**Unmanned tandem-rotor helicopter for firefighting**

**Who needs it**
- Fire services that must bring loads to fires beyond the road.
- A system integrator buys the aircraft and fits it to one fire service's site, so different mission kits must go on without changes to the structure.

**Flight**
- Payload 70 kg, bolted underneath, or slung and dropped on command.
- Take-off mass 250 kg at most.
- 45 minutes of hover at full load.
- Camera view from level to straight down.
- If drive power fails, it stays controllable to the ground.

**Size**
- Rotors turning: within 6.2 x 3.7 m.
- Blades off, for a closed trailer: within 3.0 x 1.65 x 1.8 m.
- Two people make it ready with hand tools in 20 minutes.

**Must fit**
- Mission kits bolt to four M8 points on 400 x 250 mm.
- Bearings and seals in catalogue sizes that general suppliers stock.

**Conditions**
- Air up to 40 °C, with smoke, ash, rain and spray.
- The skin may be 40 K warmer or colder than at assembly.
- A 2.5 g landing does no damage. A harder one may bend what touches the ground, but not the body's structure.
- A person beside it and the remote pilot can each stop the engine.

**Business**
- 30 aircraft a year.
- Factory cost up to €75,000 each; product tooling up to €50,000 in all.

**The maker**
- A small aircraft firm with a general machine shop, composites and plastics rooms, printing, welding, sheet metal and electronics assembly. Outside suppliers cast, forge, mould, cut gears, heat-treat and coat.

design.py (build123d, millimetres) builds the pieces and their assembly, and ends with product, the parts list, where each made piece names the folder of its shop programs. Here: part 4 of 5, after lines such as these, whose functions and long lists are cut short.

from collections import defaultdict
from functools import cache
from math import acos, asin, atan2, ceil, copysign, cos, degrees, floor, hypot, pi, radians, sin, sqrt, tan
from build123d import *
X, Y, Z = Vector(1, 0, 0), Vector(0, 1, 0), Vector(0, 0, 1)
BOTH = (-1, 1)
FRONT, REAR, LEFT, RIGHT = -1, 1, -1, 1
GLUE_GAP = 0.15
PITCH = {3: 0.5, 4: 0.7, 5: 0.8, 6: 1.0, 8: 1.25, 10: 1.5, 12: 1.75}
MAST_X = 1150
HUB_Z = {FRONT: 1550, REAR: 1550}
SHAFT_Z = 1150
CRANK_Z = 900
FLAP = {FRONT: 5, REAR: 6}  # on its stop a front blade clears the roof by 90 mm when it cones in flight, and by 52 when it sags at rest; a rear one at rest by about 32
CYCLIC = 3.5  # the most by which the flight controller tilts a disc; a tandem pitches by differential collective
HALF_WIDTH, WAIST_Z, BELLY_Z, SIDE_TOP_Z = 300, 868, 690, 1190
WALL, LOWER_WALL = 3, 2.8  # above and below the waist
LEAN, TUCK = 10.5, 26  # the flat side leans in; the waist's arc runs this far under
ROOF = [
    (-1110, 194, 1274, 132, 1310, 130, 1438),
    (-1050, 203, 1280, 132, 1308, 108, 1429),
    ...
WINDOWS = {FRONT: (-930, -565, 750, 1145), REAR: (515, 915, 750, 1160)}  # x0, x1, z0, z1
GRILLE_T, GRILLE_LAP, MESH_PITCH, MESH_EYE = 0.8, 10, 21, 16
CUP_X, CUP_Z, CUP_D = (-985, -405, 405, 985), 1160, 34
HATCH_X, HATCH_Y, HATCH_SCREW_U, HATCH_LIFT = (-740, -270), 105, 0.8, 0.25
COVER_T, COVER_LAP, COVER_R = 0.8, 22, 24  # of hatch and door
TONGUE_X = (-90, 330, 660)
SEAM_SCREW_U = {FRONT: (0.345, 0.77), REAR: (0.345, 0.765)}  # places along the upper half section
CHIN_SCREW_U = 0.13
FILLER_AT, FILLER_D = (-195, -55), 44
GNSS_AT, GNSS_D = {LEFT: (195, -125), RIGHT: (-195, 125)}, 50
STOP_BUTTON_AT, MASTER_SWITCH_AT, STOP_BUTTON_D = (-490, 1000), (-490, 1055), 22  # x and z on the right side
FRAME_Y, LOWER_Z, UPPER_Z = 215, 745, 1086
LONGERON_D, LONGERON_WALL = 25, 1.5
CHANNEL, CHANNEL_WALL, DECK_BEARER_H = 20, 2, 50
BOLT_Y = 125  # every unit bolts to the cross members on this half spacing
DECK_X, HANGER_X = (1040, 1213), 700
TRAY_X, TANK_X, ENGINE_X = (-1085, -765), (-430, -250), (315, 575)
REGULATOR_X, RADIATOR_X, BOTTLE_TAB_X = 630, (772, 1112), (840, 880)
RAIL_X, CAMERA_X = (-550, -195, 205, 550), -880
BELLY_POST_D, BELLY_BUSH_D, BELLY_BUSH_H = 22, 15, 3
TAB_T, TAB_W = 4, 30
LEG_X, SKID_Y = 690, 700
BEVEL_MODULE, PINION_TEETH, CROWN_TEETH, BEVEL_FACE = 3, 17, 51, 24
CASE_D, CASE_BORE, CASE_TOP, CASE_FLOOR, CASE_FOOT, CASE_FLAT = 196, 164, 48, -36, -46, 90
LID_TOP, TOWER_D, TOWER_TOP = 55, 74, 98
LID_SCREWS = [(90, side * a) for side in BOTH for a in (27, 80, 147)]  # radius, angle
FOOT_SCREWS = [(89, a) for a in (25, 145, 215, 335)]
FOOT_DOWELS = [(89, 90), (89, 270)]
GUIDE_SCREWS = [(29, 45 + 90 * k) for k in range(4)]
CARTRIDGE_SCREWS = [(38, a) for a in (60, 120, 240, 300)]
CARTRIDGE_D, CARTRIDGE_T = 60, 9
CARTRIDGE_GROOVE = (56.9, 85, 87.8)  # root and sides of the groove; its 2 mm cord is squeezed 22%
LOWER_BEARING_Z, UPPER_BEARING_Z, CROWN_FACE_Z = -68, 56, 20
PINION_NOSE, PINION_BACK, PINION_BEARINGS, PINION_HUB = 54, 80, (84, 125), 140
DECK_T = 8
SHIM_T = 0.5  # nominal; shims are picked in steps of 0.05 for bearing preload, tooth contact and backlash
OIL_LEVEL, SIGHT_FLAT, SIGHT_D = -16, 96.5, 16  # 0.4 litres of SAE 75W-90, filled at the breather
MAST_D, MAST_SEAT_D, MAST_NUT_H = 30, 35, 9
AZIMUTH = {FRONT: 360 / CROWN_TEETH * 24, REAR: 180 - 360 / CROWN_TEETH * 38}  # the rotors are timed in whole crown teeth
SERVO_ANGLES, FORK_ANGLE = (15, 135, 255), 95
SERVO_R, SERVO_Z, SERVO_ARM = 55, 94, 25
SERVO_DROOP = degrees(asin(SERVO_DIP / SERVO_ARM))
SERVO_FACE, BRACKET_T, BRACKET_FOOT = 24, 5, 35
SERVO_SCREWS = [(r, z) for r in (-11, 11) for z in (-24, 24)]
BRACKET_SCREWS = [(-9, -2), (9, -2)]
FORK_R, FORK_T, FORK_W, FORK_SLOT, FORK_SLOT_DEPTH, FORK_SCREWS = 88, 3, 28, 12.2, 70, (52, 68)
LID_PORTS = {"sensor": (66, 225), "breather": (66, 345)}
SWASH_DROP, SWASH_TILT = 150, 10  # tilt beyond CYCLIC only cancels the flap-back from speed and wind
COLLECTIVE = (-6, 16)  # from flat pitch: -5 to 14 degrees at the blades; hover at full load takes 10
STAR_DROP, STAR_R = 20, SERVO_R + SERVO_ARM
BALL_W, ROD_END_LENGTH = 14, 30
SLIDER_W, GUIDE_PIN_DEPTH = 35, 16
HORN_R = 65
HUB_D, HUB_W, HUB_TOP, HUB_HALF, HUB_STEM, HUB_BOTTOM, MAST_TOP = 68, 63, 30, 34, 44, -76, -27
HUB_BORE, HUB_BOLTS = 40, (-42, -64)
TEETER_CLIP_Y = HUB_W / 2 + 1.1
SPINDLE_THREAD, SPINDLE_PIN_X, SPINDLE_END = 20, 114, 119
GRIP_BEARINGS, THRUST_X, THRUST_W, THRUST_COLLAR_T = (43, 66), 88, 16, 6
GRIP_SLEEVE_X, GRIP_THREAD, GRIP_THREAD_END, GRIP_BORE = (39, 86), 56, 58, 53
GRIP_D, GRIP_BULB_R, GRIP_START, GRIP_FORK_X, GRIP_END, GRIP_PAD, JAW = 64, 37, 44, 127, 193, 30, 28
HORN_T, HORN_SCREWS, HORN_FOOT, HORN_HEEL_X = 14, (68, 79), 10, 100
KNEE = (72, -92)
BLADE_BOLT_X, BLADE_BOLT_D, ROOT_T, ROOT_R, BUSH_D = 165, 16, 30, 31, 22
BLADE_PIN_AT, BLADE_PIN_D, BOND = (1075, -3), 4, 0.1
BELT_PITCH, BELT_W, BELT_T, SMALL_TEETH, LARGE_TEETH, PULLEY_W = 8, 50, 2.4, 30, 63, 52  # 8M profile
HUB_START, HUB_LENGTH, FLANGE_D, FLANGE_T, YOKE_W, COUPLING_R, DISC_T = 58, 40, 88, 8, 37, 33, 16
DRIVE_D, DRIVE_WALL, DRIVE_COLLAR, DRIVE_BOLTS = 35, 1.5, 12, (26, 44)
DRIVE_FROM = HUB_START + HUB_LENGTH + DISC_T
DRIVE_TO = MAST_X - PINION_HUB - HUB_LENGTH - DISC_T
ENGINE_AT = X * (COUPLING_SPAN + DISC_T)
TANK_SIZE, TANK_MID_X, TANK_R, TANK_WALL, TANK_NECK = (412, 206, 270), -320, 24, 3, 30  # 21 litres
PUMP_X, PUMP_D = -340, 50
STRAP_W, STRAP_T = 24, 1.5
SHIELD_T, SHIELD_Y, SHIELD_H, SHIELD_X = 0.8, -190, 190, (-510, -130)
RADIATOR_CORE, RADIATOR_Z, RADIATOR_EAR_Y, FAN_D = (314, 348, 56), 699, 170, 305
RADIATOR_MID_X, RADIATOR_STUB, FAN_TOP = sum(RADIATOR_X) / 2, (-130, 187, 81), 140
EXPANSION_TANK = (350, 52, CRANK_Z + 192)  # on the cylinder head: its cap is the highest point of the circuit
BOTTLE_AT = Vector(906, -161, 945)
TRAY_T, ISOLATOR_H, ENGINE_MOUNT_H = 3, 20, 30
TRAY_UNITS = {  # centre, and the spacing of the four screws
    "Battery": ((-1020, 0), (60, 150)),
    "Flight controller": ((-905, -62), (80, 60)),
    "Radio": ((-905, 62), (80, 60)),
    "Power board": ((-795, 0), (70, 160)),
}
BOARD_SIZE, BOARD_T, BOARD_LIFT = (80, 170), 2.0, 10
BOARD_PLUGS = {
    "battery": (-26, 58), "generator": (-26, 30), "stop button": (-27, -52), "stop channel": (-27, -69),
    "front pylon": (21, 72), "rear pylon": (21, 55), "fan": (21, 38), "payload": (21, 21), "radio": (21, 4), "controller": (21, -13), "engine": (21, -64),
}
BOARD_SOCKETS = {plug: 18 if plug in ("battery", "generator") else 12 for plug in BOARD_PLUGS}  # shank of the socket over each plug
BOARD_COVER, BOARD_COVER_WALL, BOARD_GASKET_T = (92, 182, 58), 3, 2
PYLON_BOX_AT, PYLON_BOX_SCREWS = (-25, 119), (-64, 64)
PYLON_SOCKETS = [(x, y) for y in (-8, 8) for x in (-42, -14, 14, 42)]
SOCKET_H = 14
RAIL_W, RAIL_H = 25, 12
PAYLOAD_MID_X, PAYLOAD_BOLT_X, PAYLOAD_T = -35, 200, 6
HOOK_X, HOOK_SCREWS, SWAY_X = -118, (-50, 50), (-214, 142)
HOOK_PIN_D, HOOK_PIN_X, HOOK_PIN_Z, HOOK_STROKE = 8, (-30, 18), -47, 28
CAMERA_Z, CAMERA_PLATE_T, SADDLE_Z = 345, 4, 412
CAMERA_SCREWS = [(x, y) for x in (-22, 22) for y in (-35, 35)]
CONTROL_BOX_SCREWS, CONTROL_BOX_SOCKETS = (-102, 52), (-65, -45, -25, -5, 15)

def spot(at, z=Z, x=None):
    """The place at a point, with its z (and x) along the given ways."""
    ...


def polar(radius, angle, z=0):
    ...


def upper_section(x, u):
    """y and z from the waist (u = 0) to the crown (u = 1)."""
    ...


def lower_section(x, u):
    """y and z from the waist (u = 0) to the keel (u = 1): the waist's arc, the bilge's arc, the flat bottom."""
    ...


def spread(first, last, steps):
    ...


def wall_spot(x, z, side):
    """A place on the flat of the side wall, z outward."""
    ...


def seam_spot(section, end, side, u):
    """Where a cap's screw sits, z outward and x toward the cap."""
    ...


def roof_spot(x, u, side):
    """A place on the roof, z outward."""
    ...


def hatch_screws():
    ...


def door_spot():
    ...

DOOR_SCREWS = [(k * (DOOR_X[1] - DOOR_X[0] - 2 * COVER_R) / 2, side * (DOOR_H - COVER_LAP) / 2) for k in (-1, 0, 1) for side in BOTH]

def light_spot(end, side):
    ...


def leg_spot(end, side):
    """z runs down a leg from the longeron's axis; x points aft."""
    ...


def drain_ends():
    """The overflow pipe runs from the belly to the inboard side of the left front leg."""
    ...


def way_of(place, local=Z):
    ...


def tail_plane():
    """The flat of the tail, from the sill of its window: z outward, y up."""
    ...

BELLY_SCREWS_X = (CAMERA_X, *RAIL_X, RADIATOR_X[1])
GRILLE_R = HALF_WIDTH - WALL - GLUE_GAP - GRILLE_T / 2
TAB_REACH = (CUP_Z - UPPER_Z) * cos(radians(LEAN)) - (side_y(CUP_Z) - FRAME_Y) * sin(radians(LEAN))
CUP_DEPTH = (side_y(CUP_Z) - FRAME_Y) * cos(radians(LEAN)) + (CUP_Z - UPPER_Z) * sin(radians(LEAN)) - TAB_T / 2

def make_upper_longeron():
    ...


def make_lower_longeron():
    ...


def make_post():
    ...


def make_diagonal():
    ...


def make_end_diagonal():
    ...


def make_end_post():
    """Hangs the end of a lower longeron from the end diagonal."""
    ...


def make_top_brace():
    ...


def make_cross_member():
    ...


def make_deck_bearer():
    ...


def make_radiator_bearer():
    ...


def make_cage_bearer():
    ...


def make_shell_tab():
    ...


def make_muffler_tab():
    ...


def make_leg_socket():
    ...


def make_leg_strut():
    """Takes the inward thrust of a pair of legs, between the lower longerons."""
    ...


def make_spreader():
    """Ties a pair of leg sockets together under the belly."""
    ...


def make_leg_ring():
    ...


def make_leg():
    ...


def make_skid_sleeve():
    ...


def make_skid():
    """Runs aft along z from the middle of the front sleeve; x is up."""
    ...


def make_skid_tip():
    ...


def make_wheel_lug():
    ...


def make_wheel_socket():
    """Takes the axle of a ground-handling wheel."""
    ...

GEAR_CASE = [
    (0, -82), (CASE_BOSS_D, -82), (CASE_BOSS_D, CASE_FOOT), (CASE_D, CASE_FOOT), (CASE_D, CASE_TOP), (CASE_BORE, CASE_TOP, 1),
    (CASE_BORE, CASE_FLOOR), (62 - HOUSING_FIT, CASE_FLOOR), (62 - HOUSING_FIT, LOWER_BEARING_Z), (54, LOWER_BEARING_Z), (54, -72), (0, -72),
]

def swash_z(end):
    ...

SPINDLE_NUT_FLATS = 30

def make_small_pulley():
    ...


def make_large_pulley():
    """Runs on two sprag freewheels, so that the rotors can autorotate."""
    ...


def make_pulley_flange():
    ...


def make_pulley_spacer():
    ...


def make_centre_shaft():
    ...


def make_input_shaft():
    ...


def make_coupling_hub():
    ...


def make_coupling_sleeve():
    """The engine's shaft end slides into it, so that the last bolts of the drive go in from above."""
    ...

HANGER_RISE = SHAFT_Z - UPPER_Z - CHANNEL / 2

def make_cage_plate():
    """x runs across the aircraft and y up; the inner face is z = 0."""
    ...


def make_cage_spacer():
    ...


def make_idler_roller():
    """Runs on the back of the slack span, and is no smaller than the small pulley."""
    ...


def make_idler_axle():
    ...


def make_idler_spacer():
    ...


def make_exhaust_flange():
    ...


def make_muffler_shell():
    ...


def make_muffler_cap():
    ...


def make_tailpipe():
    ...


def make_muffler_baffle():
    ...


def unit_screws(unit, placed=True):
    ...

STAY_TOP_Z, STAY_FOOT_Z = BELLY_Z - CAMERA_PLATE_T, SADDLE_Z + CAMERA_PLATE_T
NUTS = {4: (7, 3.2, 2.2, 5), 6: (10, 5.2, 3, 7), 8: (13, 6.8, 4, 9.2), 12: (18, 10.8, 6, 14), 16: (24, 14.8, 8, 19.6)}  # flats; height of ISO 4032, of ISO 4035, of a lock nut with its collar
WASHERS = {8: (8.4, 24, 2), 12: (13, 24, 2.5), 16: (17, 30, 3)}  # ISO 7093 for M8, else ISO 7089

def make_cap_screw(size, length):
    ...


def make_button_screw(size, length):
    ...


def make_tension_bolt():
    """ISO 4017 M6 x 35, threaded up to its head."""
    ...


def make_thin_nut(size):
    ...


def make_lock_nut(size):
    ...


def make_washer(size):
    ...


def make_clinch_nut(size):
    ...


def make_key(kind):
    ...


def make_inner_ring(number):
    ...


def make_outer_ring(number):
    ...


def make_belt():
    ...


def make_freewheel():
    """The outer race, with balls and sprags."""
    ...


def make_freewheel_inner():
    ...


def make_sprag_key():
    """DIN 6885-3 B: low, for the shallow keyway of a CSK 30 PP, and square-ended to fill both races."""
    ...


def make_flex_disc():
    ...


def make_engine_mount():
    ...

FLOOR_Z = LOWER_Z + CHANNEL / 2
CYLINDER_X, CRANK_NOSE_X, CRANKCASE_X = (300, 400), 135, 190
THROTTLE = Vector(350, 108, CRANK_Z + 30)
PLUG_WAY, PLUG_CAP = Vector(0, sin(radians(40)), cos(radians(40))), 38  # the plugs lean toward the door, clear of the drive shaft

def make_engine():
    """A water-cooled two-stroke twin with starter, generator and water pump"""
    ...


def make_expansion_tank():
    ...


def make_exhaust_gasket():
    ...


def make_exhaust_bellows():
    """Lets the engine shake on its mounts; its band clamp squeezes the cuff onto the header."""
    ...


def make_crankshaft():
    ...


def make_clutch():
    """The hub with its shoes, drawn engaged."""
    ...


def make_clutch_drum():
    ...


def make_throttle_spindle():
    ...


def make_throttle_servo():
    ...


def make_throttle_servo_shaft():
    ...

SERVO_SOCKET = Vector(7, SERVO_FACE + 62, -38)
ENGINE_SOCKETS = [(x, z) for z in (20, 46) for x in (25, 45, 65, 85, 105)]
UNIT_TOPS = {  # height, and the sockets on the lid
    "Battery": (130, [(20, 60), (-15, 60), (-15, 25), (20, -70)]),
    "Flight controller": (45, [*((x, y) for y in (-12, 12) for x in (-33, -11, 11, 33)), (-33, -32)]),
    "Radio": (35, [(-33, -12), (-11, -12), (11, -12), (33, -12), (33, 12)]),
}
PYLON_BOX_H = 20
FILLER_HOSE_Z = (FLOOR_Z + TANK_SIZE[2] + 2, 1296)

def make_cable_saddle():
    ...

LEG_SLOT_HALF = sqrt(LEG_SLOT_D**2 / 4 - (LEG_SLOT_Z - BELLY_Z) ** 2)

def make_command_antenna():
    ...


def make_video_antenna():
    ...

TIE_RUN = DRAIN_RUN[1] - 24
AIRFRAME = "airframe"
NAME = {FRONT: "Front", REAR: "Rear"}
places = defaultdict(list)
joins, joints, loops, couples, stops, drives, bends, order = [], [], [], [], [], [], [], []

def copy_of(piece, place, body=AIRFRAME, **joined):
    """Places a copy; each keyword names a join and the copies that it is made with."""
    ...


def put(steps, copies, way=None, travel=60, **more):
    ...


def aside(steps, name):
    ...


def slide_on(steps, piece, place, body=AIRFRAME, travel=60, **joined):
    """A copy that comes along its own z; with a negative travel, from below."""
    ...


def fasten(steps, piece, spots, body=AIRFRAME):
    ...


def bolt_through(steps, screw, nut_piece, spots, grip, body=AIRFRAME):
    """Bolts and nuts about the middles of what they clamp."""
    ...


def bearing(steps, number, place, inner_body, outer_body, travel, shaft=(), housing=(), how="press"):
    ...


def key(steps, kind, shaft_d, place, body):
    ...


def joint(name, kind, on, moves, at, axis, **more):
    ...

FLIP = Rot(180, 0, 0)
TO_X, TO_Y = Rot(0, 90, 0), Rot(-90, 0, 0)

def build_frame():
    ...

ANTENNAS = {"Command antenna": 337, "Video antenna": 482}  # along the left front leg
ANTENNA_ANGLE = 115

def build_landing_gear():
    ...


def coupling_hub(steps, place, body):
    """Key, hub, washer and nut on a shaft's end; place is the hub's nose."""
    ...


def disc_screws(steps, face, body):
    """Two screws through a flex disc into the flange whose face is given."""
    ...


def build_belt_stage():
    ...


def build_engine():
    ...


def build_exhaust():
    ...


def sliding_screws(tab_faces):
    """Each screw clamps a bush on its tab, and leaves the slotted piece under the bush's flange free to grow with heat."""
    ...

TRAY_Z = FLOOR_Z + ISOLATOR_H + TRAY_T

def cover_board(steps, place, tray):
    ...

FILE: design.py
def build_systems():
    floor_place = Pos(0, 0, FLOOR_Z)
    tank = put(order, copy_of("Tank", floor_place), Z, 400)
    put(order, [copy_of("Tank strap", Pos(x, 0, FLOOR_Z)) for x in TANK_X], Z, 400)
    put(order, copy_of("Heat shield", floor_place * Pos(0, 0, STRAP_T)), Z, 400)
    fasten(order, "Cap screw M8x12", [Pos(x, side * BOLT_Y, FLOOR_Z + STRAP_T + SHIELD_T * (side == LEFT)) for x in TANK_X for side in BOTH])
    slide_on(order, "Fuel pump", Pos(PUMP_X, 0, FLOOR_Z + TANK_SIZE[2]), travel=280, snap=tank)
    hose = slide_on(order, "Filler hose", Pos(*FILLER_AT, 0), press=tank)
    for z in (FILLER_HOSE_Z[0] + 8, FILLER_HOSE_Z[1] - 18):
        slide_on(order, "Hose clip", Pos(*FILLER_AT, z), travel=280, clamp=hose)

    put(order, copy_of("Engine controller", Pos(REGULATOR_X, 0, FLOOR_Z)), path=[Z * 5, X * 750])
    fasten(order, "Cap screw M8x12", [Pos(REGULATOR_X, side * BOLT_Y, FLOOR_Z + 4) for side in BOTH])
    radiator = slide_on(order, "Radiator", Pos(RADIATOR_MID_X, 0, RADIATOR_Z), travel=-150)
    fasten(order, "Cap screw M8x12", [Pos(x, side * RADIATOR_EAR_Y, LOWER_Z - CHANNEL / 2 - 4) * FLIP for x in RADIATOR_X for side in BOTH])
    slide_on(order, "Radiator seal", Location(), travel=-20, glue=radiator)
    put(order, copy_of("Coolant bottle", Location()), path=[Y * 30, Z * 260])
    fasten(order, "Cap screw M6x12", [spot((x, TAB_T / 2 + 3 - FRAME_Y, UPPER_Z - TAB_REACH), Y) for x in BOTTLE_TAB_X])

    feet = [(x, side * BOLT_Y) for x in TRAY_X for side in BOTH]
    put(order, [copy_of("Isolator", Pos(x, y, FLOOR_Z)) for x, y in feet], Z, 30)
    steps = aside(order, "avionics")
    tray = put(steps, copy_of("Avionics tray", Pos(0, 0, TRAY_Z - TRAY_T)))
    for unit, (centre, _) in TRAY_UNITS.items():
        below = [Pos(p + Z * (TRAY_Z - TRAY_T)) * FLIP for p in unit_screws(unit)]
        if unit == "Power board":
            put(steps, [copy_of("Board spacer", Pos(p + Z * TRAY_Z)) for p in unit_screws(unit)], Z, 20)
            fasten(steps, "Cap screw M3x6", below)
            slide_on(steps, unit, Pos(*centre, TRAY_Z + BOARD_LIFT))
            fasten(steps, "Cap screw M3x6", [Pos(p + Z * (TRAY_Z + BOARD_LIFT + BOARD_T)) for p in unit_screws(unit)])
            cover_board(steps, Pos(*centre, TRAY_Z), tray)
        else:
            slide_on(steps, unit, Pos(*centre, TRAY_Z))
            fasten(steps, "Cap screw M4x10", below)
    put(order, "@avionics", path=[Z * 10, -X * 520])
    fasten(order, "Cap screw M8x12", [Pos(x, y, TRAY_Z) for x, y in feet])


def build_drive_shaft(end):
    name = f"{NAME[end].lower()} drive shaft"
    near = spot((end * DRIVE_FROM, 0, SHAFT_Z), X * end, Y)
    far = near * Pos(0, 0, DRIVE_TO - DRIVE_FROM) * FLIP
    eye = spot((end * HANGER_X, 0, SHAFT_Z), X, Y)
    steps = aside(order, f"{name} hanger")
    inner, outer = put(steps, [copy_of("Bearing 6807 inner", eye * Pos(0, 0, -3.5), "shaft"), copy_of("Bearing 6807 outer", eye * Pos(0, 0, -3.5))])
    liner = slide_on(steps, "Hanger liner", eye, travel=25, press=outer)
    slide_on(steps, "Shaft hanger", eye, travel=25, press=liner)
    steps = aside(order, name)
    put(steps, copy_of("Drive tube", near, "shaft", glue=inner))
    put(steps, f"@{name} hanger", X * end, 400)
    for flange in (near, far):
        slide_on(steps, "Shaft end", flange, "shaft", -70)
        bolt_through(steps, "Cap screw M6x45", "Lock nut M6", [flange * spot(Z * z, polar(1, 45)) for z in DRIVE_BOLTS[:1]], DRIVE_D, "shaft")
        bolt_through(steps, "Cap screw M6x45", "Lock nut M6", [flange * spot(Z * z, polar(1, 225)) for z in DRIVE_BOLTS[1:]], DRIVE_D, "shaft")
        slide_on(steps, "Flex disc", flange * FLIP, "shaft")
        disc_screws(steps, flange * FLIP, "shaft")
    put(order, f"@{name}", path=[X * end * 16, Z * 260])
    disc_screws(order, spot((end * (HUB_START + HUB_LENGTH), 0, SHAFT_Z), X * end, Z), "shaft")
    fasten(order, "Cap screw M8x20", [Pos(end * HANGER_X, side * BOLT_Y, SHAFT_Z - HANGER_RISE + 10) for side in BOTH])


def gearbox_spot(end):
    """The apex of a bevel pair; the pinion lies toward -x."""
    return spot((end * MAST_X, 0, SHAFT_Z), Z, X * end)


def pylon_box_spot(end):
    """On the right side of each deck."""
    return gearbox_spot(end) * Pos(PYLON_BOX_AT[0], end * PYLON_BOX_AT[1], CASE_FOOT)


def head_spot(end):
    return Pos(end * MAST_X, 0, HUB_Z[end]) * Rot(0, 0, AZIMUTH[end])

def build_gearbox(end):
    word, box = NAME[end].lower(), gearbox_spot(end)
    line, turning, rotor = box * spot((0, 0, 0), -X, Z), Pos(box.position) * Rot(0, 0, AZIMUTH[end]), f"{word} mast"

    steps = aside(order, f"{word} pinion housing")
    housing = put(steps, copy_of("Pinion housing", line))
    slide_on(steps, "Pinion O ring", line * Pos(0, 0, sum(CARTRIDGE_GROOVE[1:]) / 2), travel=-10)
    steps = aside(order, f"{word} pinion")
    pinion = put(steps, copy_of("Pinion", line, "shaft"))
    slide_on(steps, "Pinion shim", line * Pos(0, 0, PINION_BEARINGS[0] - SHIM_T), "shaft", 120)  # sets the pinion's depth in the mesh
    bearing(steps, "32005", line * Pos(0, 0, PINION_BEARINGS[0]), "shaft", AIRFRAME, 120, pinion, housing)
    slide_on(steps, "Preload sleeve", line, "shaft", 110)
    slide_on(steps, "Pinion shim", line * Pos(0, 0, PINION_BEARINGS[1] - SHIM_T), "shaft", 80)  # sets the bearings' preload
    put(steps, f"@{word} pinion housing", way_of(line), 120)
    bearing(steps, "32005", line * Pos(0, 0, PINION_BEARINGS[1]), "shaft", AIRFRAME, 80, pinion, housing)
    slide_on(steps, "Pinion seal", line * Pos(0, 0, PINION_HUB + 4), press=housing)
    coupling_hub(steps, line * Pos(0, 0, PINION_HUB), "shaft")

    steps = aside(order, f"{word} mast")
    shaft = put(steps, copy_of("Mast", turning, rotor))
    _, lower = bearing(steps, "6007 open", turning * Pos(0, 0, LOWER_BEARING_Z), rotor, AIRFRAME, -30, shaft)  # it stands in the oil, which drains through it to the plug
    slide_on(steps, "Crown shim", turning * Pos(0, 0, CROWN_FACE_Z), rotor, 380)  # the pair sets the backlash
    for angle in (0, 180):
        key(steps, "crown", MAST_SEAT_D, turning * Pos(0, 0, (CROWN_FACE_Z + UPPER_BEARING_Z) / 2) * Rot(0, 0, angle), rotor)
    crown = slide_on(steps, "Crown wheel", turning, rotor, 380)
    slide_on(steps, "Crown shim", turning * Pos(0, 0, UPPER_BEARING_Z - SHIM_T), rotor, 340)
    _, upper = bearing(steps, "6007", turning * Pos(0, 0, UPPER_BEARING_Z), rotor, AIRFRAME, 340, shaft)
    slide_on(steps, "Mast nut", turning * Pos(0, 0, UPPER_BEARING_Z + 14), rotor, 320)

    steps = aside(order, f"{word} gearbox")
    case = put(steps, copy_of("Gear case", box, press=lower))
    put(steps, [copy_of("Dowel 6x16", box * Pos(polar(*p, CASE_FOOT - 7)), press=case) for p in FOOT_DOWELS], -Z, 20)
    slide_on(steps, "Gearbox deck", box * Pos(0, 0, CASE_FOOT - DECK_T), travel=-50)
    fasten(steps, "Cap screw M8x25", [box * Pos(polar(*p, CASE_FOOT - DECK_T)) * FLIP for p in FOOT_SCREWS])
    fasten(steps, "Drain plug", [box * Pos(0, 0, GEAR_CASE[0][1]) * FLIP])
    fasten(steps, "Sight glass", [box * spot((SIGHT_FLAT, 0, OIL_LEVEL), X)])
    put(steps, f"@{word} pinion", way_of(line), 60)
    fasten(steps, "Cap screw M6x16", [line * Pos(polar(*p, CASE_FLAT + CARTRIDGE_T)) for p in CARTRIDGE_SCREWS])
    put(steps, f"@{word} mast", Z, 130)
    lid_steps = aside(steps, f"{word} lid")
    lid = put(lid_steps, copy_of("Gear lid", box, press=upper))
    slide_on(lid_steps, "Lid O ring", box * Pos(0, 0, 43.6), travel=-12)
    slide_on(lid_steps, "Mast seal", box * Pos(0, 0, 87), travel=20, press=lid)
    put(steps, f"@{word} lid", Z, 350)
    fasten(steps, "Cap screw M6x20", [box * Pos(polar(*p, LID_TOP)) for p in LID_SCREWS])
    guide = slide_on(steps, "Swash guide", box, travel=300)
    fasten(steps, "Cap screw M4x12", [box * Pos(polar(*p, TOWER_TOP + 5)) for p in GUIDE_SCREWS])
    fasten(steps, "Rotor sensor", [box * Pos(polar(*LID_PORTS["sensor"], LID_TOP))])
    fasten(steps, "Breather", [box * Pos(polar(*LID_PORTS["breather"], LID_TOP))])
    slide_on(steps, "Guide fork", box * Pos(0, 0, LID_TOP) * Rot(0, 0, FORK_ANGLE))
    fasten(steps, "Cap screw M5x10", [box * Pos(polar(r, FORK_ANGLE, LID_TOP + FORK_T)) for r in FORK_SCREWS])
    slide_on(steps, "Pylon box", pylon_box_spot(end))
    fasten(steps, "Cap screw M4x12", [pylon_box_spot(end) * Pos(x, 0, 4) for x in PYLON_BOX_SCREWS])

    put(order, f"@{word} gearbox", path=[X * end * 15, Z * 200])
    fasten(order, "Cap screw M8x16", [Pos(end * x, side * BOLT_Y, SHAFT_Z + CASE_FOOT) for x in DECK_X for side in BOTH])
    disc_screws(order, line * Pos(0, 0, PINION_HUB + HUB_LENGTH), "shaft")
    joint(f"{word} rotor", "hinge", AIRFRAME, rotor, box.position, Z)
    couples.append({"follows": f"{word} rotor", "drive": "drive shafts", "ratio": end * PINION_TEETH / CROWN_TEETH, "between": [crown, pinion]})
    return guide


def rod_end(steps, ball, toward, body, ball_body):
    """A rod end screwed on its rod; ball is the place of its ball, with z along the bolt."""
    shank = (toward - ball.position).normalized()
    eye = spot(ball.position, shank.cross(way_of(ball)).cross(shank), shank)
    put(steps, [copy_of("Rod end", eye, body), copy_of("Rod end ball", ball, ball_body)], -shank, 25)


def link(name, piece, first, first_body, second, second_body, way, jam_nuts=False):
    """A rod with two rod ends, and their screws."""
    steps, along = aside(order, name), (second.position - first.position).normalized()
    put(steps, copy_of(piece, spot((first.position + second.position) / 2, along), name))
    for ball, body, other, inward in ((first, first_body, second, along), (second, second_body, first, -along)):
        if jam_nuts:
            slide_on(steps, "Thin nut M6", spot(ball.position + inward * ROD_END_LENGTH, inward), name, -20)
        rod_end(steps, ball, other.position, name, body)
    put(order, f"@{name}", way.normalized(), 40)
    for ball, body in ((first, first_body), (second, second_body)):
        fasten(order, "Cap screw M6x25", [ball * Pos(0, 0, BALL_W / 2)], body)
    joint(name, "ball", first_body, name, first.position, along)
    loops.append({"type": "ball", "between": [name, second_body], "at": second.position})


def build_controls(end, guide):
    word, box = NAME[end].lower(), gearbox_spot(end)
    centre, spinning = box * Pos(0, 0, swash_z(end)), head_spot(end) * Pos(0, 0, -SWASH_DROP)
    slider, fixed, rotating = f"{word} slider", f"{word} fixed star", f"{word} rotating star"
    for k, angle in enumerate(SERVO_ANGLES, 1):
        name = f"{word} servo {k}"
        foot, axis = (box * Rot(0, 0, angle) * Pos(SERVO_R, 0, z) for z in (LID_TOP, SERVO_Z))
        steps = aside(order, name)
        put(steps, copy_of("Servo bracket", foot))
        servo = put(steps, [copy_of("Servo", axis), copy_of("Servo arm", axis * Rot(0, SERVO_DROOP, 0), name)], Z, 70)
        fasten(steps, "Button screw M4x12", [axis * spot((r, SERVO_FACE - BRACKET_T, z), -Y) for r, z in SERVO_SCREWS])
        put(order, f"@{name}", Z, 120)
        fasten(order, "Cap screw M5x12", [foot * Pos(r, t, BRACKET_T) for r, t in BRACKET_SCREWS])
        joint(name, "hinge", AIRFRAME, name, axis.position, -way_of(axis, Y), range=[-38, 65])  # the flight controller mixes the three within the swashplate's travel and tilt
        drives.append({"joint": name, "by": servo, "rated": 10, "peak": 15, "speed": 400})

    steps = aside(order, f"{word} rotating star")
    outer_star = put(steps, copy_of("Rotating star", spinning, rotating))
    inner, _ = bearing(steps, "6814", spinning * Pos(0, 0, -5), fixed, rotating, -25, housing=outer_star)
    slide_on(steps, "Ring circlip", spinning * Pos(0, 0, -8), rotating, -15)
    steps = aside(order, f"{word} swashplate")
    inner_star = put(steps, copy_of("Fixed star", centre, fixed, press=inner))
    ball, _ = put(steps, [copy_of("Slider ball", centre, slider), copy_of("Slider race", centre, fixed, press=inner_star)], -Z, 50)
    slide_on(steps, "Ball circlip", centre * Pos(0, 0, -13), fixed, -25)
    slide_on(steps, "Dowel 8x40", centre * spot(polar(STAR_R - 22, FORK_ANGLE, -STAR_DROP), polar(1, FORK_ANGLE)), fixed, 25, press=inner_star)
    pin, shoe = centre * spot(polar(FORK_R, FORK_ANGLE, -STAR_DROP), polar(1, FORK_ANGLE)), f"{word} guide shoe"
    slide_on(steps, "Guide shoe", pin, shoe, 20)
    put(steps, f"@{word} rotating star", Z, 35)
    slide_on(steps, "Star circlip", centre * Pos(0, 0, 5), fixed, 20)
    put(order, f"@{word} swashplate", Z, 180)
    clip = slide_on(order, "Guide circlip", centre * Pos(0, 0, SLIDER_W / 2 + COLLECTIVE[1]), travel=110)

    joint(f"{word} collective", "slide", AIRFRAME, slider, centre.position, Z, range=list(COLLECTIVE))
    joint(f"{word} cyclic", "ball", slider, fixed, centre.position, Z, range=[-SWASH_TILT, SWASH_TILT])
    joint(f"{word} swash", "hinge", fixed, rotating, centre.position, Z)
    stops.extend({"joint": f"{word} collective", "at": travel, "between": [ball, stop]} for travel, stop in zip(COLLECTIVE, (guide, clip)))
    joint(shoe, "slide", fixed, shoe, pin.position, way_of(pin), range=[-2, 4.5])
    loops.append({"type": "slot", "between": [AIRFRAME, shoe], "at": pin.position, "axis": way_of(pin), "along": Z})
    for k, angle in enumerate(SERVO_ANGLES, 1):
        turn = box * Rot(0, 0, angle)
        lower = turn * Pos(SERVO_R, 0, SERVO_Z) * Rot(0, SERVO_DROOP, 0) * spot(X * SERVO_ARM, -Y)
        upper = turn * spot((STAR_R, 0, swash_z(end) - STAR_DROP), X)
        link(f"{word} pushrod {k}", "Pushrod", lower, f"{word} servo {k}", upper, fixed, way_of(upper))


def grip_spots(end):
    """x along each blade, y toward its leading edge: the rear rotor turns anticlockwise from above, the front one clockwise."""
    return {letter: head_spot(end) * Rot(0, 0, turn) * (FLIP if end == FRONT else Location()) for letter, turn in (("A", 0), ("B", 180))}


def build_head(end):
    word, head = NAME[end].lower(), head_spot(end)
    rotor, teeter, rotating = f"{word} mast", f"{word} spindle", f"{word} rotating star"

    steps = aside(order, f"{word} head")
    hub = put(steps, copy_of("Hub", head, rotor))
    for side in BOTH:
        slide_on(steps, "Teeter bush", head * spot(Y * side * HUB_W / 2, Y * side), rotor, 15, press=hub)
    spindle = slide_on(steps, "Spindle", head * TO_X, teeter, 160)
    slide_on(steps, "Teeter pin", head * TO_Y, teeter, 80, press=spindle)
    for side in BOTH:
        slide_on(steps, "Teeter circlip", head * spot(Y * side * TEETER_CLIP_Y, Y * side, -Z), teeter, 10)
    fasten(steps, "Grease nipple", [head * Pos(0, 0, HUB_TOP)], rotor)
    for letter, span in grip_spots(end).items():
        line, body = span * TO_X, f"{word} blade {letter}"
        damper = slide_on(steps, "Damper", line, rotor, 110)
        stop = slide_on(steps, f"{NAME[end]} flap stop", line, rotor, 100, press=hub, glue=hub)  # pressed in with retaining compound, against the damper's push
        bends.append([damper, spindle])
        sleeve_steps = aside(steps, f"{word} grip sleeve {letter}")
        sleeve = put(sleeve_steps, copy_of("Grip sleeve", line, body))
        for x, travel in zip(GRIP_BEARINGS, (-30, 30)):
            bearing(sleeve_steps, "NKI25", line * Pos(0, 0, x), teeter, body, travel, spindle, sleeve, "glue")  # retaining compound keeps the rings from walking
        slide_on(sleeve_steps, "Grip seal", line * Pos(0, 0, GRIP_SLEEVE_X[0]), body, -10, press=sleeve)
        put(steps, f"@{word} grip sleeve {letter}", way_of(line), 90)
        slide_on(steps, "Thrust shim", line * Pos(0, 0, GRIP_SLEEVE_X[1]), body, 40)
        thrust = line * Pos(0, 0, THRUST_X)
        put(steps, [copy_of("Thrust housing washer", thrust, body), copy_of("Thrust shaft washer", thrust, teeter)], way_of(line), 40)
        collar = slide_on(steps, "Spindle nut", line, teeter, 40)
        slide_on(steps, "Dowel 3x30", line * spot((0, -SPINDLE_NUT_FLATS / 2, SPINDLE_PIN_X), Y), teeter, 35, press=collar)
        slide_on(steps, "Grip", line, body, 85)
        put(steps, copy_of("Pitch horn", span, body), way_of(span, Y), 20)
        fasten(steps, "Cap screw M5x20", [span * spot((x, GRIP_PAD + HORN_FOOT, 0), Y) for x in HORN_SCREWS], body)
    put(order, f"@{word} head", Z, 70)
    bolt_through(order, "Cap screw M8x55", "Lock nut M8", [head * spot(Z * HUB_BOLTS[0], Y)], HUB_STEM, rotor)
    joint(f"{word} teeter", "hinge", rotor, teeter, head.position, way_of(head, Y), range=[-FLAP[end], FLAP[end]], holds_by=[damper, spindle])
    stops.extend({"joint": f"{word} teeter", "at": way * FLAP[end], "between": [spindle, stop]} for way in BOTH)

    arm, lower = f"{word} scissor arm", f"{word} scissor link"
    pivot, knee, ball = Z * HUB_BOLTS[1], Vector(KNEE[0], 0, KNEE[1]), Vector(HORN_R, 0, -SWASH_DROP)
    steps = aside(order, f"{word} scissor")
    fork = put(steps, copy_of("Scissor arm", head * spot(pivot, (knee - pivot).cross(Y), knee - pivot), arm))
    eye = head * spot(knee, Y, ball - knee)
    put(steps, copy_of("Eye bolt", eye, lower), way_of(eye, X), 30)
    slide_on(steps, "Dowel 6x20", eye * Pos(0, 0, -10), arm, 25, press=fork)
    rod_end(steps, head * spot(ball, X), eye.position, lower, rotating)
    put(order, f"@{word} scissor", way_of(head, X), 60)
    for side in BOTH:
        slide_on(order, "Pivot bush", head * spot(pivot + Y * side * HUB_STEM / 2, Y * side), rotor, 15)
    bolt_through(order, "Cap screw M8x75", "Lock nut M8", [head * spot(pivot, -Y)], HUB_STEM + 20, rotor)
    fasten(order, "Cap screw M6x25", [head * spot(ball + X * BALL_W / 2, X)], rotating)
    joint(arm, "hinge", rotor, arm, (head * Pos(pivot)).position, way_of(head, Y))
    joint(lower, "hinge", arm, lower, eye.position, way_of(head, Y))
    loops.append({"type": "ball", "between": [lower, rotating], "at": (head * Pos(ball)).position})

    for letter, span in grip_spots(end).items():
        body, horn = f"{word} blade {letter}", span * spot(Y * HORN_R, -X)
        joint(f"{word} pitch {letter}", "hinge", teeter, body, head.position, way_of(span, X) * end, range=[-10, 21])
        link(f"{word} pitch link {letter}", "Pitch link", horn, body, spot(horn.position - Z * SWASH_DROP, way_of(span, Y)), rotating, way_of(span, Y), jam_nuts=True)


def seam_lugs(steps, section, side, wall, panel):
    for end in BOTH:
        for u in SEAM_SCREW_U[end] if section is upper_section else [CHIN_SCREW_U]:
            seat = seam_spot(section, end, side, u) * Pos(0, 0, -wall - GLUE_GAP)
            put(steps, copy_of("Seam lug", seat * Rot(90, 0, 0), glue=panel), -way_of(seat), 15)


def build_shell():
    lean, door_screws = radians(LEAN), [door_spot() * Pos(at) for at in DOOR_SCREWS]
    for side, word in ((LEFT, "Left"), (RIGHT, "Right")):
        steps = aside(order, f"{word.lower()} cover")
        panel = put(steps, copy_of(f"{word} panel", Location()))
        for x in CUP_X:  # the second cup's slot stands upright, and locates the panel
            slide_on(steps, "Mount cup", wall_spot(x, CUP_Z, side) * Rot(0, 0, 90 * (x == CUP_X[1])), glue=panel)
        for place in [screw for screw in (*hatch_screws(), *door_screws) if screw.position.Y * side > 0]:
            slide_on(steps, "Nut plate", place * Pos(0, 0, -WALL - GLUE_GAP / 2), travel=-15, glue=panel)
        for x in TONGUE_X:
            crown = roof_spot(x + side * 30, 1, side)
            seat = spot(crown.position, way_of(crown, X).cross(Y), Y) * Pos(0, 0, -WALL - GLUE_GAP)
            put(steps, copy_of("Seam tongue", seat * Rot(90, 0, 0), glue=panel), -Z, 15)
        out = Vector(0, side * cos(lean), sin(lean))
        for end, (x0, x1, _, _) in WINDOWS.items():
            slide_on(steps, f"{NAME[end]} grille", spot(Vector((x0 + x1) / 2, 0, WAIST_Z) + out * (GRILLE_R + GRILLE_T / 2), -out, X * side), travel=40, glue=panel)
        seam_lugs(steps, upper_section, side, WALL, panel)
        slide_on(steps, "GNSS antenna", Pos(*GNSS_AT[side], ROOF[4][6] + 1), glue=panel)
        if side == RIGHT:
            for piece, at in (("Stop button", STOP_BUTTON_AT), ("Master switch", MASTER_SWITCH_AT)):
                slide_on(steps, piece, wall_spot(*at, side))
                slide_on(steps, "Panel nut", wall_spot(*at, side), travel=-50)
        else:
            put(steps, copy_of("Upper heat mat", Location(), glue=panel), Y, 30)
            slide_on(steps, "Filler grommet", Pos(*FILLER_AT, 0), travel=20)
        put(order, f"@{word.lower()} cover", Y * side, 350)
        sliding_screws([wall_spot(x, CUP_Z, side) * Pos(0, 0, -CUP_DEPTH) for x in CUP_X])
    slide_on(order, "Filler neck", Pos(*FILLER_AT, 0), press="Filler hose-1")  # its clip is tightened through the hatch
    fasten(order, "Filler cap", [Pos(*FILLER_AT, 0)])
    slide_on(order, "Roof hatch", Location(), travel=30)
    slide_on(order, "Service door", door_spot(), travel=30)
    for place in (*(screw * Pos(0, 0, HATCH_LIFT) for screw in hatch_screws()), *door_screws):
        fasten(order, "Button screw M5x10", [place * Pos(0, 0, COVER_T)])

    for x in BELLY_SCREWS_X:
        put(order, [copy_of("Belly post", Pos(x, side * BOLT_Y, BELLY_Z + BELLY_BUSH_H)) for side in BOTH], -Z, 30)
    for side, word in ((LEFT, "Left"), (RIGHT, "Right")):
        steps = aside(order, f"{word.lower()} belly")
        half = put(steps, copy_of(f"{word} belly", Location()))
        seam_lugs(steps, lower_section, side, LOWER_WALL, half)
        put(steps, copy_of("Grommet strip", Pos(-LEG_X - LEG_SLOT_HALF, side * 85, BELLY_Z), glue=half), X, 12)
        if side == LEFT:
            put(steps, copy_of("Lower heat mat", Location(), glue=half), Y, 30)
        put(order, f"@{word.lower()} belly", Y * side, 350)
    top, foot = drain_ends()
    pipe = slide_on(order, "Drain pipe", spot(top, foot - top), travel=85)
    put(order, copy_of("Cable tie", leg_spot(FRONT, LEFT) * Pos(0, 0, TIE_RUN), tie=[pipe, "Leg-1"]), in_place="tied")
    put(order, [copy_of("Belly bush", Pos(x, side * BOLT_Y, BELLY_Z)) for x in BELLY_SCREWS_X for side in BOTH], -Z, 10)
    tail = [Pos(BELLY_SCREWS_X[-1], side * BOLT_Y, BELLY_Z) * FLIP for side in BOTH]
    fasten(order, "Washer M8", tail)
    fasten(order, "Cap screw M8x55", [place * Pos(0, 0, WASHERS[8][2]) for place in tail])

    for end, piece in ((FRONT, "Nose cap"), (REAR, "Tail cap")):
        steps = aside(order, piece.lower())
        cap = put(steps, copy_of(piece, Location()))
        for side in BOTH:
            slide_on(steps, "Navigation light", light_spot(end, side) * Pos(0, 0, GLUE_GAP), travel=25, glue=cap)
        if end == REAR:
            slide_on(steps, "Tail grille", Location(tail_plane()) * Pos(0, 0, -WALL - GLUE_GAP - GRILLE_T), travel=-30, glue=cap)
        put(order, f"@{piece.lower()}", X * end, 220)
        put(order, copy_of("Chin", spot((0, 0, 0), Z, X * end)), X * end, 120)
        for side in BOTH:
            for section, u in [(lower_section, CHIN_SCREW_U), *((upper_section, u) for u in SEAM_SCREW_U[end])]:
                fasten(order, "Button screw M5x10", [seam_spot(section, end, side, u)])


def build_payload():
    rail_z = BELLY_Z - RAIL_H
    put(order, [copy_of("Payload rail", Pos(0, side * BOLT_Y, rail_z)) for side in BOTH], -Z, 30)
    fasten(order, "Cap screw M8x70", [Pos(x, side * BOLT_Y, rail_z) * FLIP for x in RAIL_X for side in BOTH])
    steps, face = aside(order, "payload mount"), Pos(0, 0, rail_z - PAYLOAD_T)
    put(steps, copy_of("Payload plate", face))
    pin = face * spot((HOOK_X + HOOK_PIN_X[0], 0, HOOK_PIN_Z), X)
    hook = put(steps, [copy_of("Cargo hook", face * Pos(HOOK_X, 0, 0)), copy_of("Hook pin", pin, "hook pin")], -Z, 30)
    joint("release", "slide", AIRFRAME, "hook pin", pin.position, -X, range=[0, HOOK_STROKE])
    stops.extend({"joint": "release", "at": travel, "between": hook[::-1]} for travel in (0, HOOK_STROKE))
    drives.append({"joint": "release", "by": hook, "rated": 250, "peak": 400, "speed": 60})
    fasten(steps, "Cap screw M8x16", [Pos(HOOK_X + x, 0, rail_z) for x in HOOK_SCREWS])
    for k, x in enumerate(SWAY_X, 1):
        brace = aside(steps, f"sway brace {k}")
        put(brace, copy_of("Sway pad", face * Pos(x, 0, 0)))
        slide_on(brace, "Thin nut M12", face * Pos(x, 0, -NUTS[12][2]), travel=25)
        put(steps, f"@sway brace {k}", -Z, 25)
        fasten(steps, "Thin nut M12", [face * Pos(x, 0, PAYLOAD_T)])
    put(order, "@payload mount", -Z, 40)
    fasten(order, "Cap screw M8x16", [face * Pos(PAYLOAD_MID_X + end * PAYLOAD_BOLT_X, side * BOLT_Y, 0) * FLIP for end in BOTH for side in BOTH])

    steps, top, saddle, pivot = aside(order, "camera mount"), Pos(CAMERA_X, 0, STAY_TOP_Z), Pos(CAMERA_X, 0, SADDLE_Z), Pos(CAMERA_X, 0, CAMERA_Z)
    stay = put(steps, copy_of("Camera stay", Pos(CAMERA_X, 0, 0)))
    slide_on(steps, "Camera top plate", top, weld=stay)
    slide_on(steps, "Camera saddle", saddle, travel=-30, weld=stay)
    gimbal = put(steps, [copy_of("Camera yoke", pivot), copy_of("Camera", pivot, "camera")], -Z, 40)
    fasten(steps, "Cap screw M5x12", [saddle * Pos(x, y, CAMERA_PLATE_T) for x, y in CAMERA_SCREWS])
    put(order, "@camera mount", -Z, 40)
    fasten(order, "Cap screw M8x60", [top * Pos(0, side * BOLT_Y, 0) * FLIP for side in BOTH])
    put(order, copy_of("Payload controller", top), path=[-Z * 5, -X * 150])
    fasten(order, "Cap screw M5x10", [top * Pos(0, y, -6) * FLIP for y in CONTROL_BOX_SCREWS])
    put(order, copy_of("Radar altimeter", top * Pos(0, -45, -100)), path=[-Z * 15, -X * 150])
    joint("camera tilt", "hinge", AIRFRAME, "camera", pivot.position, Y, range=[-90, 10])
    drives.append({"joint": "camera tilt", "by": gimbal, "rated": 1.5, "peak": 3, "speed": 60})


def build_blades(end):
    for letter, span in grip_spots(end).items():
        body, bolt = f"{NAME[end].lower()} blade {letter}", span * Pos(BLADE_BOLT_X, 0, 0)
        steps = aside(order, f"{body} spar")
        spar = put(steps, copy_of("Blade spar", span, body))
        bush = slide_on(steps, "Root bush", bolt, body, 25, press=spar)
        slide_on(steps, "Dowel 4x16", span * Pos(*BLADE_PIN_AT, -8), body, 20, press=spar)
        steps = aside(order, body)
        lower = put(steps, copy_of("Lower blade half", span, body, glue=[spar, bush]))
        put(steps, f"@{body} spar", way_of(span), 35)
        inside = [slide_on(steps, piece, span, body, 35, glue=lower) for piece in ("Blade core", "Middle core", "Trailing core")]
        inside.append(slide_on(steps, "Nose bar", span, body, 35, glue=[lower, spar]))
        slide_on(steps, "Upper blade half", span, body, 35, glue=[lower, spar, bush, *inside])
        put(order, f"@{body}", way_of(span, X), 80)
        slide_on(order, "Blade bolt", Pos(bolt.position + Z * JAW), body, 76)
        below = Pos(bolt.position - Z * JAW) * FLIP
        fasten(order, "Washer M12", [below], body)
        fasten(order, "Lock nut M12", [below * Pos(0, 0, WASHERS[12][2])], body)


def lay_out():
    build_frame()
    build_landing_gear()
    build_belt_stage()
    build_engine()
    build_exhaust()
    build_systems()
    for end in BOTH:
        build_drive_shaft(end)
        build_controls(end, build_gearbox(end))
        build_head(end)
    build_shell()
    build_payload()
    for end in BOTH:
        build_blades(end)


# ---------------------------------------------------------------- cables and hoses

SLOT_WAY_X = -LEG_X - (LONGERON_D / 2 + LEG_SLOT_HALF) / 2  # cables leave the belly beside the front spreader
YELLOW = "#d9a514 plastic"


def cable(d, *points, finish="black rubber"):
    """Straight runs through the points, with bends of four diameters where they have room."""
    points = [Vector(p) for p in points]
    runs = [b - a for a, b in zip(points, points[1:])]
    legs = [0, *(4 * d * tan(radians(a.get_angle(b)) / 2) + 1 for a, b in zip(runs, runs[1:])), 0]
    room = [min(1, 0.95 * run.length / (a + b or 1)) for run, a, b in zip(runs, legs, legs[1:])]
    legs = [leg * min(room[max(k - 1, 0) : k + 1]) for k, leg in enumerate(legs)]
    through = []
    for k, run in enumerate(runs):
        way = run.normalized()
        through += [[AIRFRAME, points[k] + way * legs[k], way], [AIRFRAME, points[k + 1] - way * legs[k + 1], way]]
    return {"d": d, "finish": finish, "through": through}


def lead(socket, way, length):
    """The straight start of a cable; reversed, its end."""
    return [Vector(socket), Vector(socket) + way * length]


def from_unit(unit, number, rise):
    height, sockets = UNIT_TOPS[unit]
    return lead(Vector(*TRAY_UNITS[unit][0], TRAY_Z + height + SOCKET_H) + sockets[number], Z, rise)


def over_plug(plug, height):
    return Vector(*TRAY_UNITS["Power board"][0], TRAY_Z + height) + BOARD_PLUGS[plug]


def from_board(plug, rise):
    return lead(over_plug(plug, BOARD_COVER[2] + SOCKET_H), Z, rise)


def from_pylon(end, number, rise):
    """Sockets 0 to 3 lie toward the gear case, and count away from the middle of the aircraft."""
    x, y = PYLON_SOCKETS[number]
    return lead((pylon_box_spot(end) * Pos(x, end * y, PYLON_BOX_H + SOCKET_H)).position, Z, rise)


def from_engine_controller(number, length):
    x, z = ENGINE_SOCKETS[number]
    return lead((REGULATOR_X + x, 40 + SOCKET_H, FLOOR_Z + z), Y, length)


def from_payload_controller(number, to_x):
    return [(x, CONTROL_BOX_SOCKETS[number], STAY_TOP_Z - 45) for x in (CAMERA_X + 55 + SOCKET_H, to_x)]


def lane(y, height, *xs):
    """A run along a lower longeron, on the cross members."""
    return [(x, y, FLOOR_Z + height) for x in xs]


def up_to_pylon(end, number, y, z, rise=36):
    """Climbs beside the deck from a height, and comes down into a socket."""
    socket, over = from_pylon(end, number, rise)
    return [(over.X, y, z), (over.X, y, over.Z), over, socket]


def pylon_cables(end):
    def placed(points):
        return [(gearbox_spot(end) * Pos(p)).position for p in points]

    def round_case(start, radius, number):
        angle = degrees(atan2(start.Y, start.X))
        turn = (90 * end - angle + 180) % 360 - 180
        between = [polar(radius, angle + step, start.Z) for step in spread(0, turn, ceil(abs(turn) / 30))[1:-1]]
        return placed(between[: -1 if number < 2 else None]) + from_pylon(end, number, start.Z + 12 if between else 14)[::-1]

    cables = []
    for angle, number in zip(SERVO_ANGLES, (3, 0, 6)[::end]):
        start = lead((Rot(0, 0, angle) * Pos(SERVO_R, 0, SERVO_Z) * Pos(SERVO_SOCKET)).position, -Z, 21)
        cables.append(cable(5, *placed(start), *round_case(start[-1], 134, number)))
    radius, angle = LID_PORTS["sensor"]
    sensor = [*lead(polar(radius, angle, LID_TOP + 22), Z, 18), polar(130, angle, LID_TOP + 40), polar(130, angle, 45)]
    cables.append(cable(4, *placed(sensor), *round_case(sensor[-1], 130, 1)))
    for side, number, y, rise in ((LEFT, 2, 158, 70), (RIGHT, 7, 172, 20)):
        light = light_spot(end, side) * Pos(0, 0, GLUE_GAP - 10)
        cables.append(cable(4, *lead(light.position, -way_of(light), 90), *up_to_pylon(end, number, y, 1000, rise)))
    return cables


def to_fan(y, length):
    return lead((RADIATOR_MID_X, y, RADIATOR_Z + FAN_TOP), Z, length)[::-1]


def power_cables():
    button, master = (wall_spot(*at, RIGHT) * Pos(0, 0, -45) for at in (STOP_BUTTON_AT, MASTER_SWITCH_AT))
    starter = from_unit("Battery", 1, 45)
    return [
        *(cable(d / 2 - 1, over_plug(plug, BOARD_LIFT + BOARD_T), over_plug(plug, BOARD_COVER[2] - 9)) for plug, d in BOARD_SOCKETS.items()),  # pigtails without their slack
        cable(9, *from_unit("Battery", 0, 40), *from_board("battery", 112)[::-1]),
        cable(10, *starter, (starter[1].X, 158, starter[1].Z), *lane(158, 6, starter[1].X, 590), *from_engine_controller(0, 104)[::-1]),
        cable(9, *from_board("generator", 90), (-670, 170, 940), *lane(170, 6, -580, 610), *from_engine_controller(2, 116)[::-1]),
        cable(6, *from_board("engine", 28), (-660, 181, 878), *lane(181, 6, -610, 640), *from_engine_controller(3, 127)[::-1]),
        cable(7, *from_board("front pylon", 40), (-774, 192, 890), *up_to_pylon(FRONT, 4, 192, 890)),
        cable(7, *from_board("rear pylon", 36), (-735, 192, 886), *lane(192, 5, -690, 760), (760, 192, 1010), *up_to_pylon(REAR, 4, 192, 1010)),
        cable(7, *from_board("fan", 36), (-700, 192, 886), *lane(192, 14, -660, 748), (748, 192, 885), *to_fan(20, 46)),
        cable(4, *from_board("controller", 22), *from_unit("Flight controller", 7, 35)[::-1]),
        cable(4, *from_unit("Battery", 3, 25), *from_unit("Flight controller", 8, 110)[::-1]),
        cable(4, *from_board("radio", 22), (-850, 4, 872), *from_unit("Radio", 3, 45)[::-1]),
        cable(5, *from_board("payload", 62), (SLOT_WAY_X, 15, 912), *from_payload_controller(4, SLOT_WAY_X)[::-1]),
        cable(4, *lead(button.position, -way_of(button), 60), *from_board("stop button", 140)[::-1]),
        cable(4, *lead(master.position, -way_of(master), 90), *from_unit("Battery", 2, 85)[::-1]),
        cable(4, *from_unit("Radio", 4, 85), *from_board("stop channel", 62)[::-1]),
    ]


def signal_cables():
    cables = [
        cable(5, *from_unit("Flight controller", 0, 163), *up_to_pylon(FRONT, 5, 172, 1000)),
        cable(5, *from_unit("Flight controller", 3, 40), (-872, -181, 877), *lane(-181, 6, -872, 740), (740, -181, 1030), (740, 172, 1030), *up_to_pylon(REAR, 5, 172, 1030)),
        cable(5, *from_unit("Flight controller", 2, 40), (-894, -172, 877), *lane(-172, 6, -894, 610), *lead((REGULATOR_X + 50, -108 - SOCKET_H, FLOOR_Z + 30), -Y, 50)[::-1]),
        cable(4, *from_unit("Flight controller", 4, 25), *from_unit("Radio", 0, 35)[::-1]),
        cable(5, *from_unit("Flight controller", 6, 62), (SLOT_WAY_X, -5, 899), *from_payload_controller(3, SLOT_WAY_X)[::-1]),
        cable(5, *from_payload_controller(2, -400), (-290, 75, 656), *lead((HOOK_X - 30, 44, 656), Y, 31)[::-1]),
        cable(6, *from_payload_controller(1, -780), (-780, -45, 500), *lead((CAMERA_X, 165, CAMERA_Z + 46), Z, 45)[::-1]),
        cable(4, *from_payload_controller(0, -790), *lead((CAMERA_X + 44, -65, 535), X, 46)[::-1]),
    ]
    for side, number in ((LEFT, 1), (RIGHT, 5)):
        antenna = lead((*GNSS_AT[side], ROOF[4][6] - 21), -Z, 40)
        cables.append(cable(4, *antenna, *[(x, side * 165, UPPER_Z + 20) for x in (GNSS_AT[side][0], -800)], *from_unit("Flight controller", number, 140)[::-1]))
    for number, run, angle, y in zip((1, 2), ANTENNAS.values(), (ANTENNA_ANGLE, 165), (-160, -152)):
        down_leg = [polar(30, 180, 170 + 20 * number), polar(25, angle, 280), polar(25, angle, run - 45), polar(30, ANTENNA_ANGLE + 15 * (number - 1), run - 6)]
        start = from_unit("Radio", number, 120 - 10 * number)
        cables.append(cable(4, *start, (SLOT_WAY_X, -20, start[1].Z), (SLOT_WAY_X, y, start[1].Z), (SLOT_WAY_X, y, 668 - 9 * number), *[(leg_spot(FRONT, LEFT) * Pos(p)).position for p in down_leg]))
    return cables


def engine_lines():
    pump, throttle = Vector(PUMP_X, 0, FLOOR_Z + TANK_SIZE[2] + 15), ENGINE_AT + THROTTLE
    inlet, outlet = (Vector(RADIATOR_MID_X + RADIATOR_STUB[0], side * RADIATOR_STUB[1], RADIATOR_Z + RADIATOR_STUB[2]) for side in BOTH)
    overflow = lead(ENGINE_AT + EXPANSION_TANK + (32, 0, 91), X, 60)
    top, foot = drain_ends()
    down = (foot - top).normalized()
    lines = [
        cable(10, *from_engine_controller(1, 46), *lead(ENGINE_AT + (480, 100, CRANK_Z - 45), X, 115)[::-1]),
        cable(7, *from_engine_controller(5, 30), *lead(ENGINE_AT + (530, 66, CRANK_Z + 15), X, 45)[::-1]),
        cable(4, *from_engine_controller(6, 20), (REGULATOR_X + 45, 74, throttle.Z + 100), *lead(throttle + Z * 70, Z, 30)[::-1]),
        cable(4, *from_engine_controller(4, 24), (770, 78, FLOOR_Z + 20), (770, 78, 865), *to_fan(-20, 26)),
        cable(5, *from_engine_controller(9, 128), *lane(182, 46, 620), *lane(182, 14, 520, PUMP_X), pump + (0, 182, 40), *lead(pump + Z * 11, Z, 29)[::-1]),
        cable(10, *lead(pump + Y * 22, Y, 138), (190, 160, pump.Z), *lead(throttle - X * 26, -X, 84)[::-1], finish=YELLOW),
        cable(8, *lead(pump + X * 22, X, 222), (-96, 0, 715), (-272, -120, 715), top - down * 32, top + down * 30, finish=YELLOW),
        cable(22, *lead(ENGINE_AT + (490, 0, CRANK_Z + 179), X, 48), *lead(inlet, Z, 110)[::-1]),
        cable(22, *lead(ENGINE_AT + (552, 0, CRANK_Z), X, 70), (outlet.X, 40, CRANK_Z + 40), *lead(outlet, Z, 160)[::-1]),
        cable(6, *overflow, (560, 0, 1215), (600, -190, 1215), (680, -190, UPPER_Z + 26), *lead(BOTTLE_AT + (8, 0, 78), Z, 89)[::-1]),
    ]
    for number, x, y in zip((7, 8), CYLINDER_X[::-1], (118, 130)):
        start, cap = from_engine_controller(number, y - 40 - SOCKET_H), ENGINE_AT + (x, 6, CRANK_Z + 184) + PLUG_WAY * (PLUG_CAP - 6)
        lines.append(cable(7, *start, (start[1].X, y, 1055), (630, y, 1055), (560, y, cap.Z), (cap.X, y, cap.Z), cap + Y * 9, finish=YELLOW))
    return lines


def servo_moves(end, collective, sideways=0, forward=0):
    """Servo angles that lift a swashplate, and tilt it by parts of the full cyclic."""
    moves = {}
    for k, angle in enumerate(SERVO_ANGLES, 1):
        way = way_of(gearbox_spot(end), polar(1, angle))
        moves[f"{NAME[end].lower()} servo {k}"] = round(collective + CYCLIC * STAR_R / SERVO_ARM * (forward * way.X - sideways * way.Y), 1)
    return moves


def flight_step(rotor_turns, throttle, camera, front, rear, release=0):
    engine = rotor_turns * 360 * LARGE_TEETH / SMALL_TEETH * CROWN_TEETH / PINION_TEETH
    moves = {"engine": engine, "throttle": throttle, "camera tilt": camera, "release": release, **servo_moves(FRONT, *front), **servo_moves(REAR, *rear)}
    return {"move": moves, "seconds": 1.2, "steady": True}


def copies(piece, shape):
    return [place * shape for place in places[piece]]

def thread(male, d, start, stop, pitch=None):
    return {"male": male, "d": d, "pitch": pitch or PITCH[d], "from": Vector(start), "to": Vector(stop)}


def tapped(mouths, way, d, depth):
    return [thread(False, d, mouth, Vector(mouth) + way * depth) for mouth in mouths]


ALU, ALU_HARD, ALU_SHEET = "aluminium 6061-T6", "aluminium 7075-T6", "aluminium 5052-H32"
TUBE_STEEL, ALLOY_STEEL, STAINLESS = "structural steel S355", "alloy steel 42CrMo4", "stainless steel 304"
RED, GREY, BLACK_PAINT, BLADE_PAINT, MESH_PAINT = "#d8231c paint", "#38383a paint", "black paint", "#8f7462 paint", "#6e1a16 paint"
BLACK_ANODISED, EXHAUST_PAINT = "black anodised aluminium", "#45403c paint"

if __name__ == "__main__":
    lay_out()
    assembly = Compound(children=[
        *copies("Lower longeron", make_lower_longeron()),  # Lower longeron
        *copies("Upper longeron", make_upper_longeron()),  # Upper longeron
        *copies("Post", make_post()),  # Post
        *copies("End post", make_end_post()),  # End post
        *copies("End diagonal", make_end_diagonal()),  # End diagonal
        *copies("Diagonal", make_diagonal()),  # Diagonal
        *copies("Shell tab", make_shell_tab()),  # Shell tab
        *copies("Muffler tab", make_muffler_tab()),  # Muffler tab
        *copies("Cross member", make_cross_member()),  # Cross member
        *copies("Deck bearer", make_deck_bearer()),  # Deck bearer
        *copies("Radiator bearer", make_radiator_bearer()),  # Radiator bearer
        *copies("Cage bearer", make_cage_bearer()),  # Cage bearer
        *copies("Top brace", make_top_brace()),  # Top brace
        *copies("Leg strut", make_leg_strut()),  # Leg strut
        *copies("Leg socket", make_leg_socket()),  # Leg socket
        *copies("Spreader", make_spreader()),  # Spreader
        *copies("Clinch nut M8", make_clinch_nut(8)),  # Clinch nut M8
        *copies("Cable saddle", make_cable_saddle()),  # Cable saddle
        *copies("Clinch nut M6", make_clinch_nut(6)),  # Clinch nut M6
        *copies("Skid sleeve", make_skid_sleeve()),  # Skid sleeve
        *copies("Leg", make_leg()),  # Leg
        *copies("Video antenna", make_video_antenna()),  # Video antenna
        *copies("Command antenna", make_command_antenna()),  # Command antenna
        *copies("Wheel lug", make_wheel_lug()),  # Wheel lug
        *copies("Wheel socket", make_wheel_socket()),  # Wheel socket
        *copies("Skid", make_skid()),  # Skid
        *copies("Skid tip", make_skid_tip()),  # Skid tip
        *copies("Button screw M6x55", make_button_screw(6, 55)),  # Button screw M6x55
        *copies("Lock nut M6", make_lock_nut(6)),  # Lock nut M6
        *copies("Leg ring", make_leg_ring()),  # Leg ring
        *copies("Button screw M6x50", make_button_screw(6, 50)),  # Button screw M6x50
        *copies("Large pulley", make_large_pulley()),  # Large pulley
        *copies("Freewheel", make_freewheel()),  # Freewheel
        *copies("Freewheel inner", make_freewheel_inner()),  # Freewheel inner
        *copies("Freewheel key", make_key("freewheel")),  # Freewheel key
        *copies("Centre shaft", make_centre_shaft()),  # Centre shaft
        *copies("Sprag key", make_sprag_key()),  # Sprag key
        *copies("Pulley key", make_key("pulley")),  # Pulley key
        *copies("Pulley spacer", make_pulley_spacer()),  # Pulley spacer
        *copies("Bearing 6205 inner", make_inner_ring("6205")),  # Bearing 6205 inner
        *copies("Bearing 6205 outer", make_outer_ring("6205")),  # Bearing 6205 outer
        *copies("Input shaft", make_input_shaft()),  # Input shaft
        *copies("Pulley flange", make_pulley_flange()),  # Pulley flange
        *copies("Small pulley", make_small_pulley()),  # Small pulley
        *copies("Idler axle", make_idler_axle()),  # Idler axle
        *copies("Bearing 6201 inner", make_inner_ring("6201")),  # Bearing 6201 inner
        *copies("Bearing 6201 outer", make_outer_ring("6201")),  # Bearing 6201 outer
        *copies("Idler roller", make_idler_roller()),  # Idler roller
        *copies("Idler spacer", make_idler_spacer()),  # Idler spacer
        *copies("Cage plate", make_cage_plate()),  # Cage plate
        *copies("Belt", make_belt()),  # Belt
        *copies("Washer M12", make_washer(12)),  # Washer M12
        *copies("Lock nut M12", make_lock_nut(12)),  # Lock nut M12
        *copies("Hub key", make_key("hub")),  # Hub key
        *copies("Coupling hub", make_coupling_hub()),  # Coupling hub
        *copies("Washer M16", make_washer(16)),  # Washer M16
        *copies("Thin nut M16x1.5", make_thin_nut(16)),  # Thin nut M16x1.5
        *copies("Tension bolt", make_tension_bolt()),  # Tension bolt
        *copies("Thin nut M6", make_thin_nut(6)),  # Thin nut M6
        *copies("Cage spacer", make_cage_spacer()),  # Cage spacer
        *copies("Cap screw M8x35", make_cap_screw(8, 35)),  # Cap screw M8x35
        *copies("Flex disc", make_flex_disc()),  # Flex disc
        *copies("Coupling sleeve", make_coupling_sleeve()),  # Coupling sleeve
        *copies("Cap screw M8x25", make_cap_screw(8, 25)),  # Cap screw M8x25
        *copies("Engine mount", make_engine_mount()),  # Engine mount
        *copies("Engine", make_engine()),  # Engine
        *copies("Crankshaft", make_crankshaft()),  # Crankshaft
        *copies("Throttle spindle", make_throttle_spindle()),  # Throttle spindle
        *copies("Crank key", make_key("crank")),  # Crank key
        *copies("Clutch", make_clutch()),  # Clutch
        *copies("Clutch drum", make_clutch_drum()),  # Clutch drum
        *copies("Throttle servo", make_throttle_servo()),  # Throttle servo
        *copies("Throttle servo shaft", make_throttle_servo_shaft()),  # Throttle servo shaft
        *copies("Cap screw M4x10", make_cap_screw(4, 10)),  # Cap screw M4x10
        *copies("Expansion tank", make_expansion_tank()),  # Expansion tank
        *copies("Cap screw M8x20", make_cap_screw(8, 20)),  # Cap screw M8x20
        *copies("Exhaust flange", make_exhaust_flange()),  # Exhaust flange
        *copies("Exhaust bellows", make_exhaust_bellows()),  # Exhaust bellows
        *copies("Exhaust gasket", make_exhaust_gasket()),  # Exhaust gasket
        *copies("Muffler shell", make_muffler_shell()),  # Muffler shell
        *copies("Muffler baffle", make_muffler_baffle()),  # Muffler baffle
        *copies("Muffler cap", make_muffler_cap()),  # Muffler cap
        *copies("Tailpipe", make_tailpipe()),  # Tailpipe
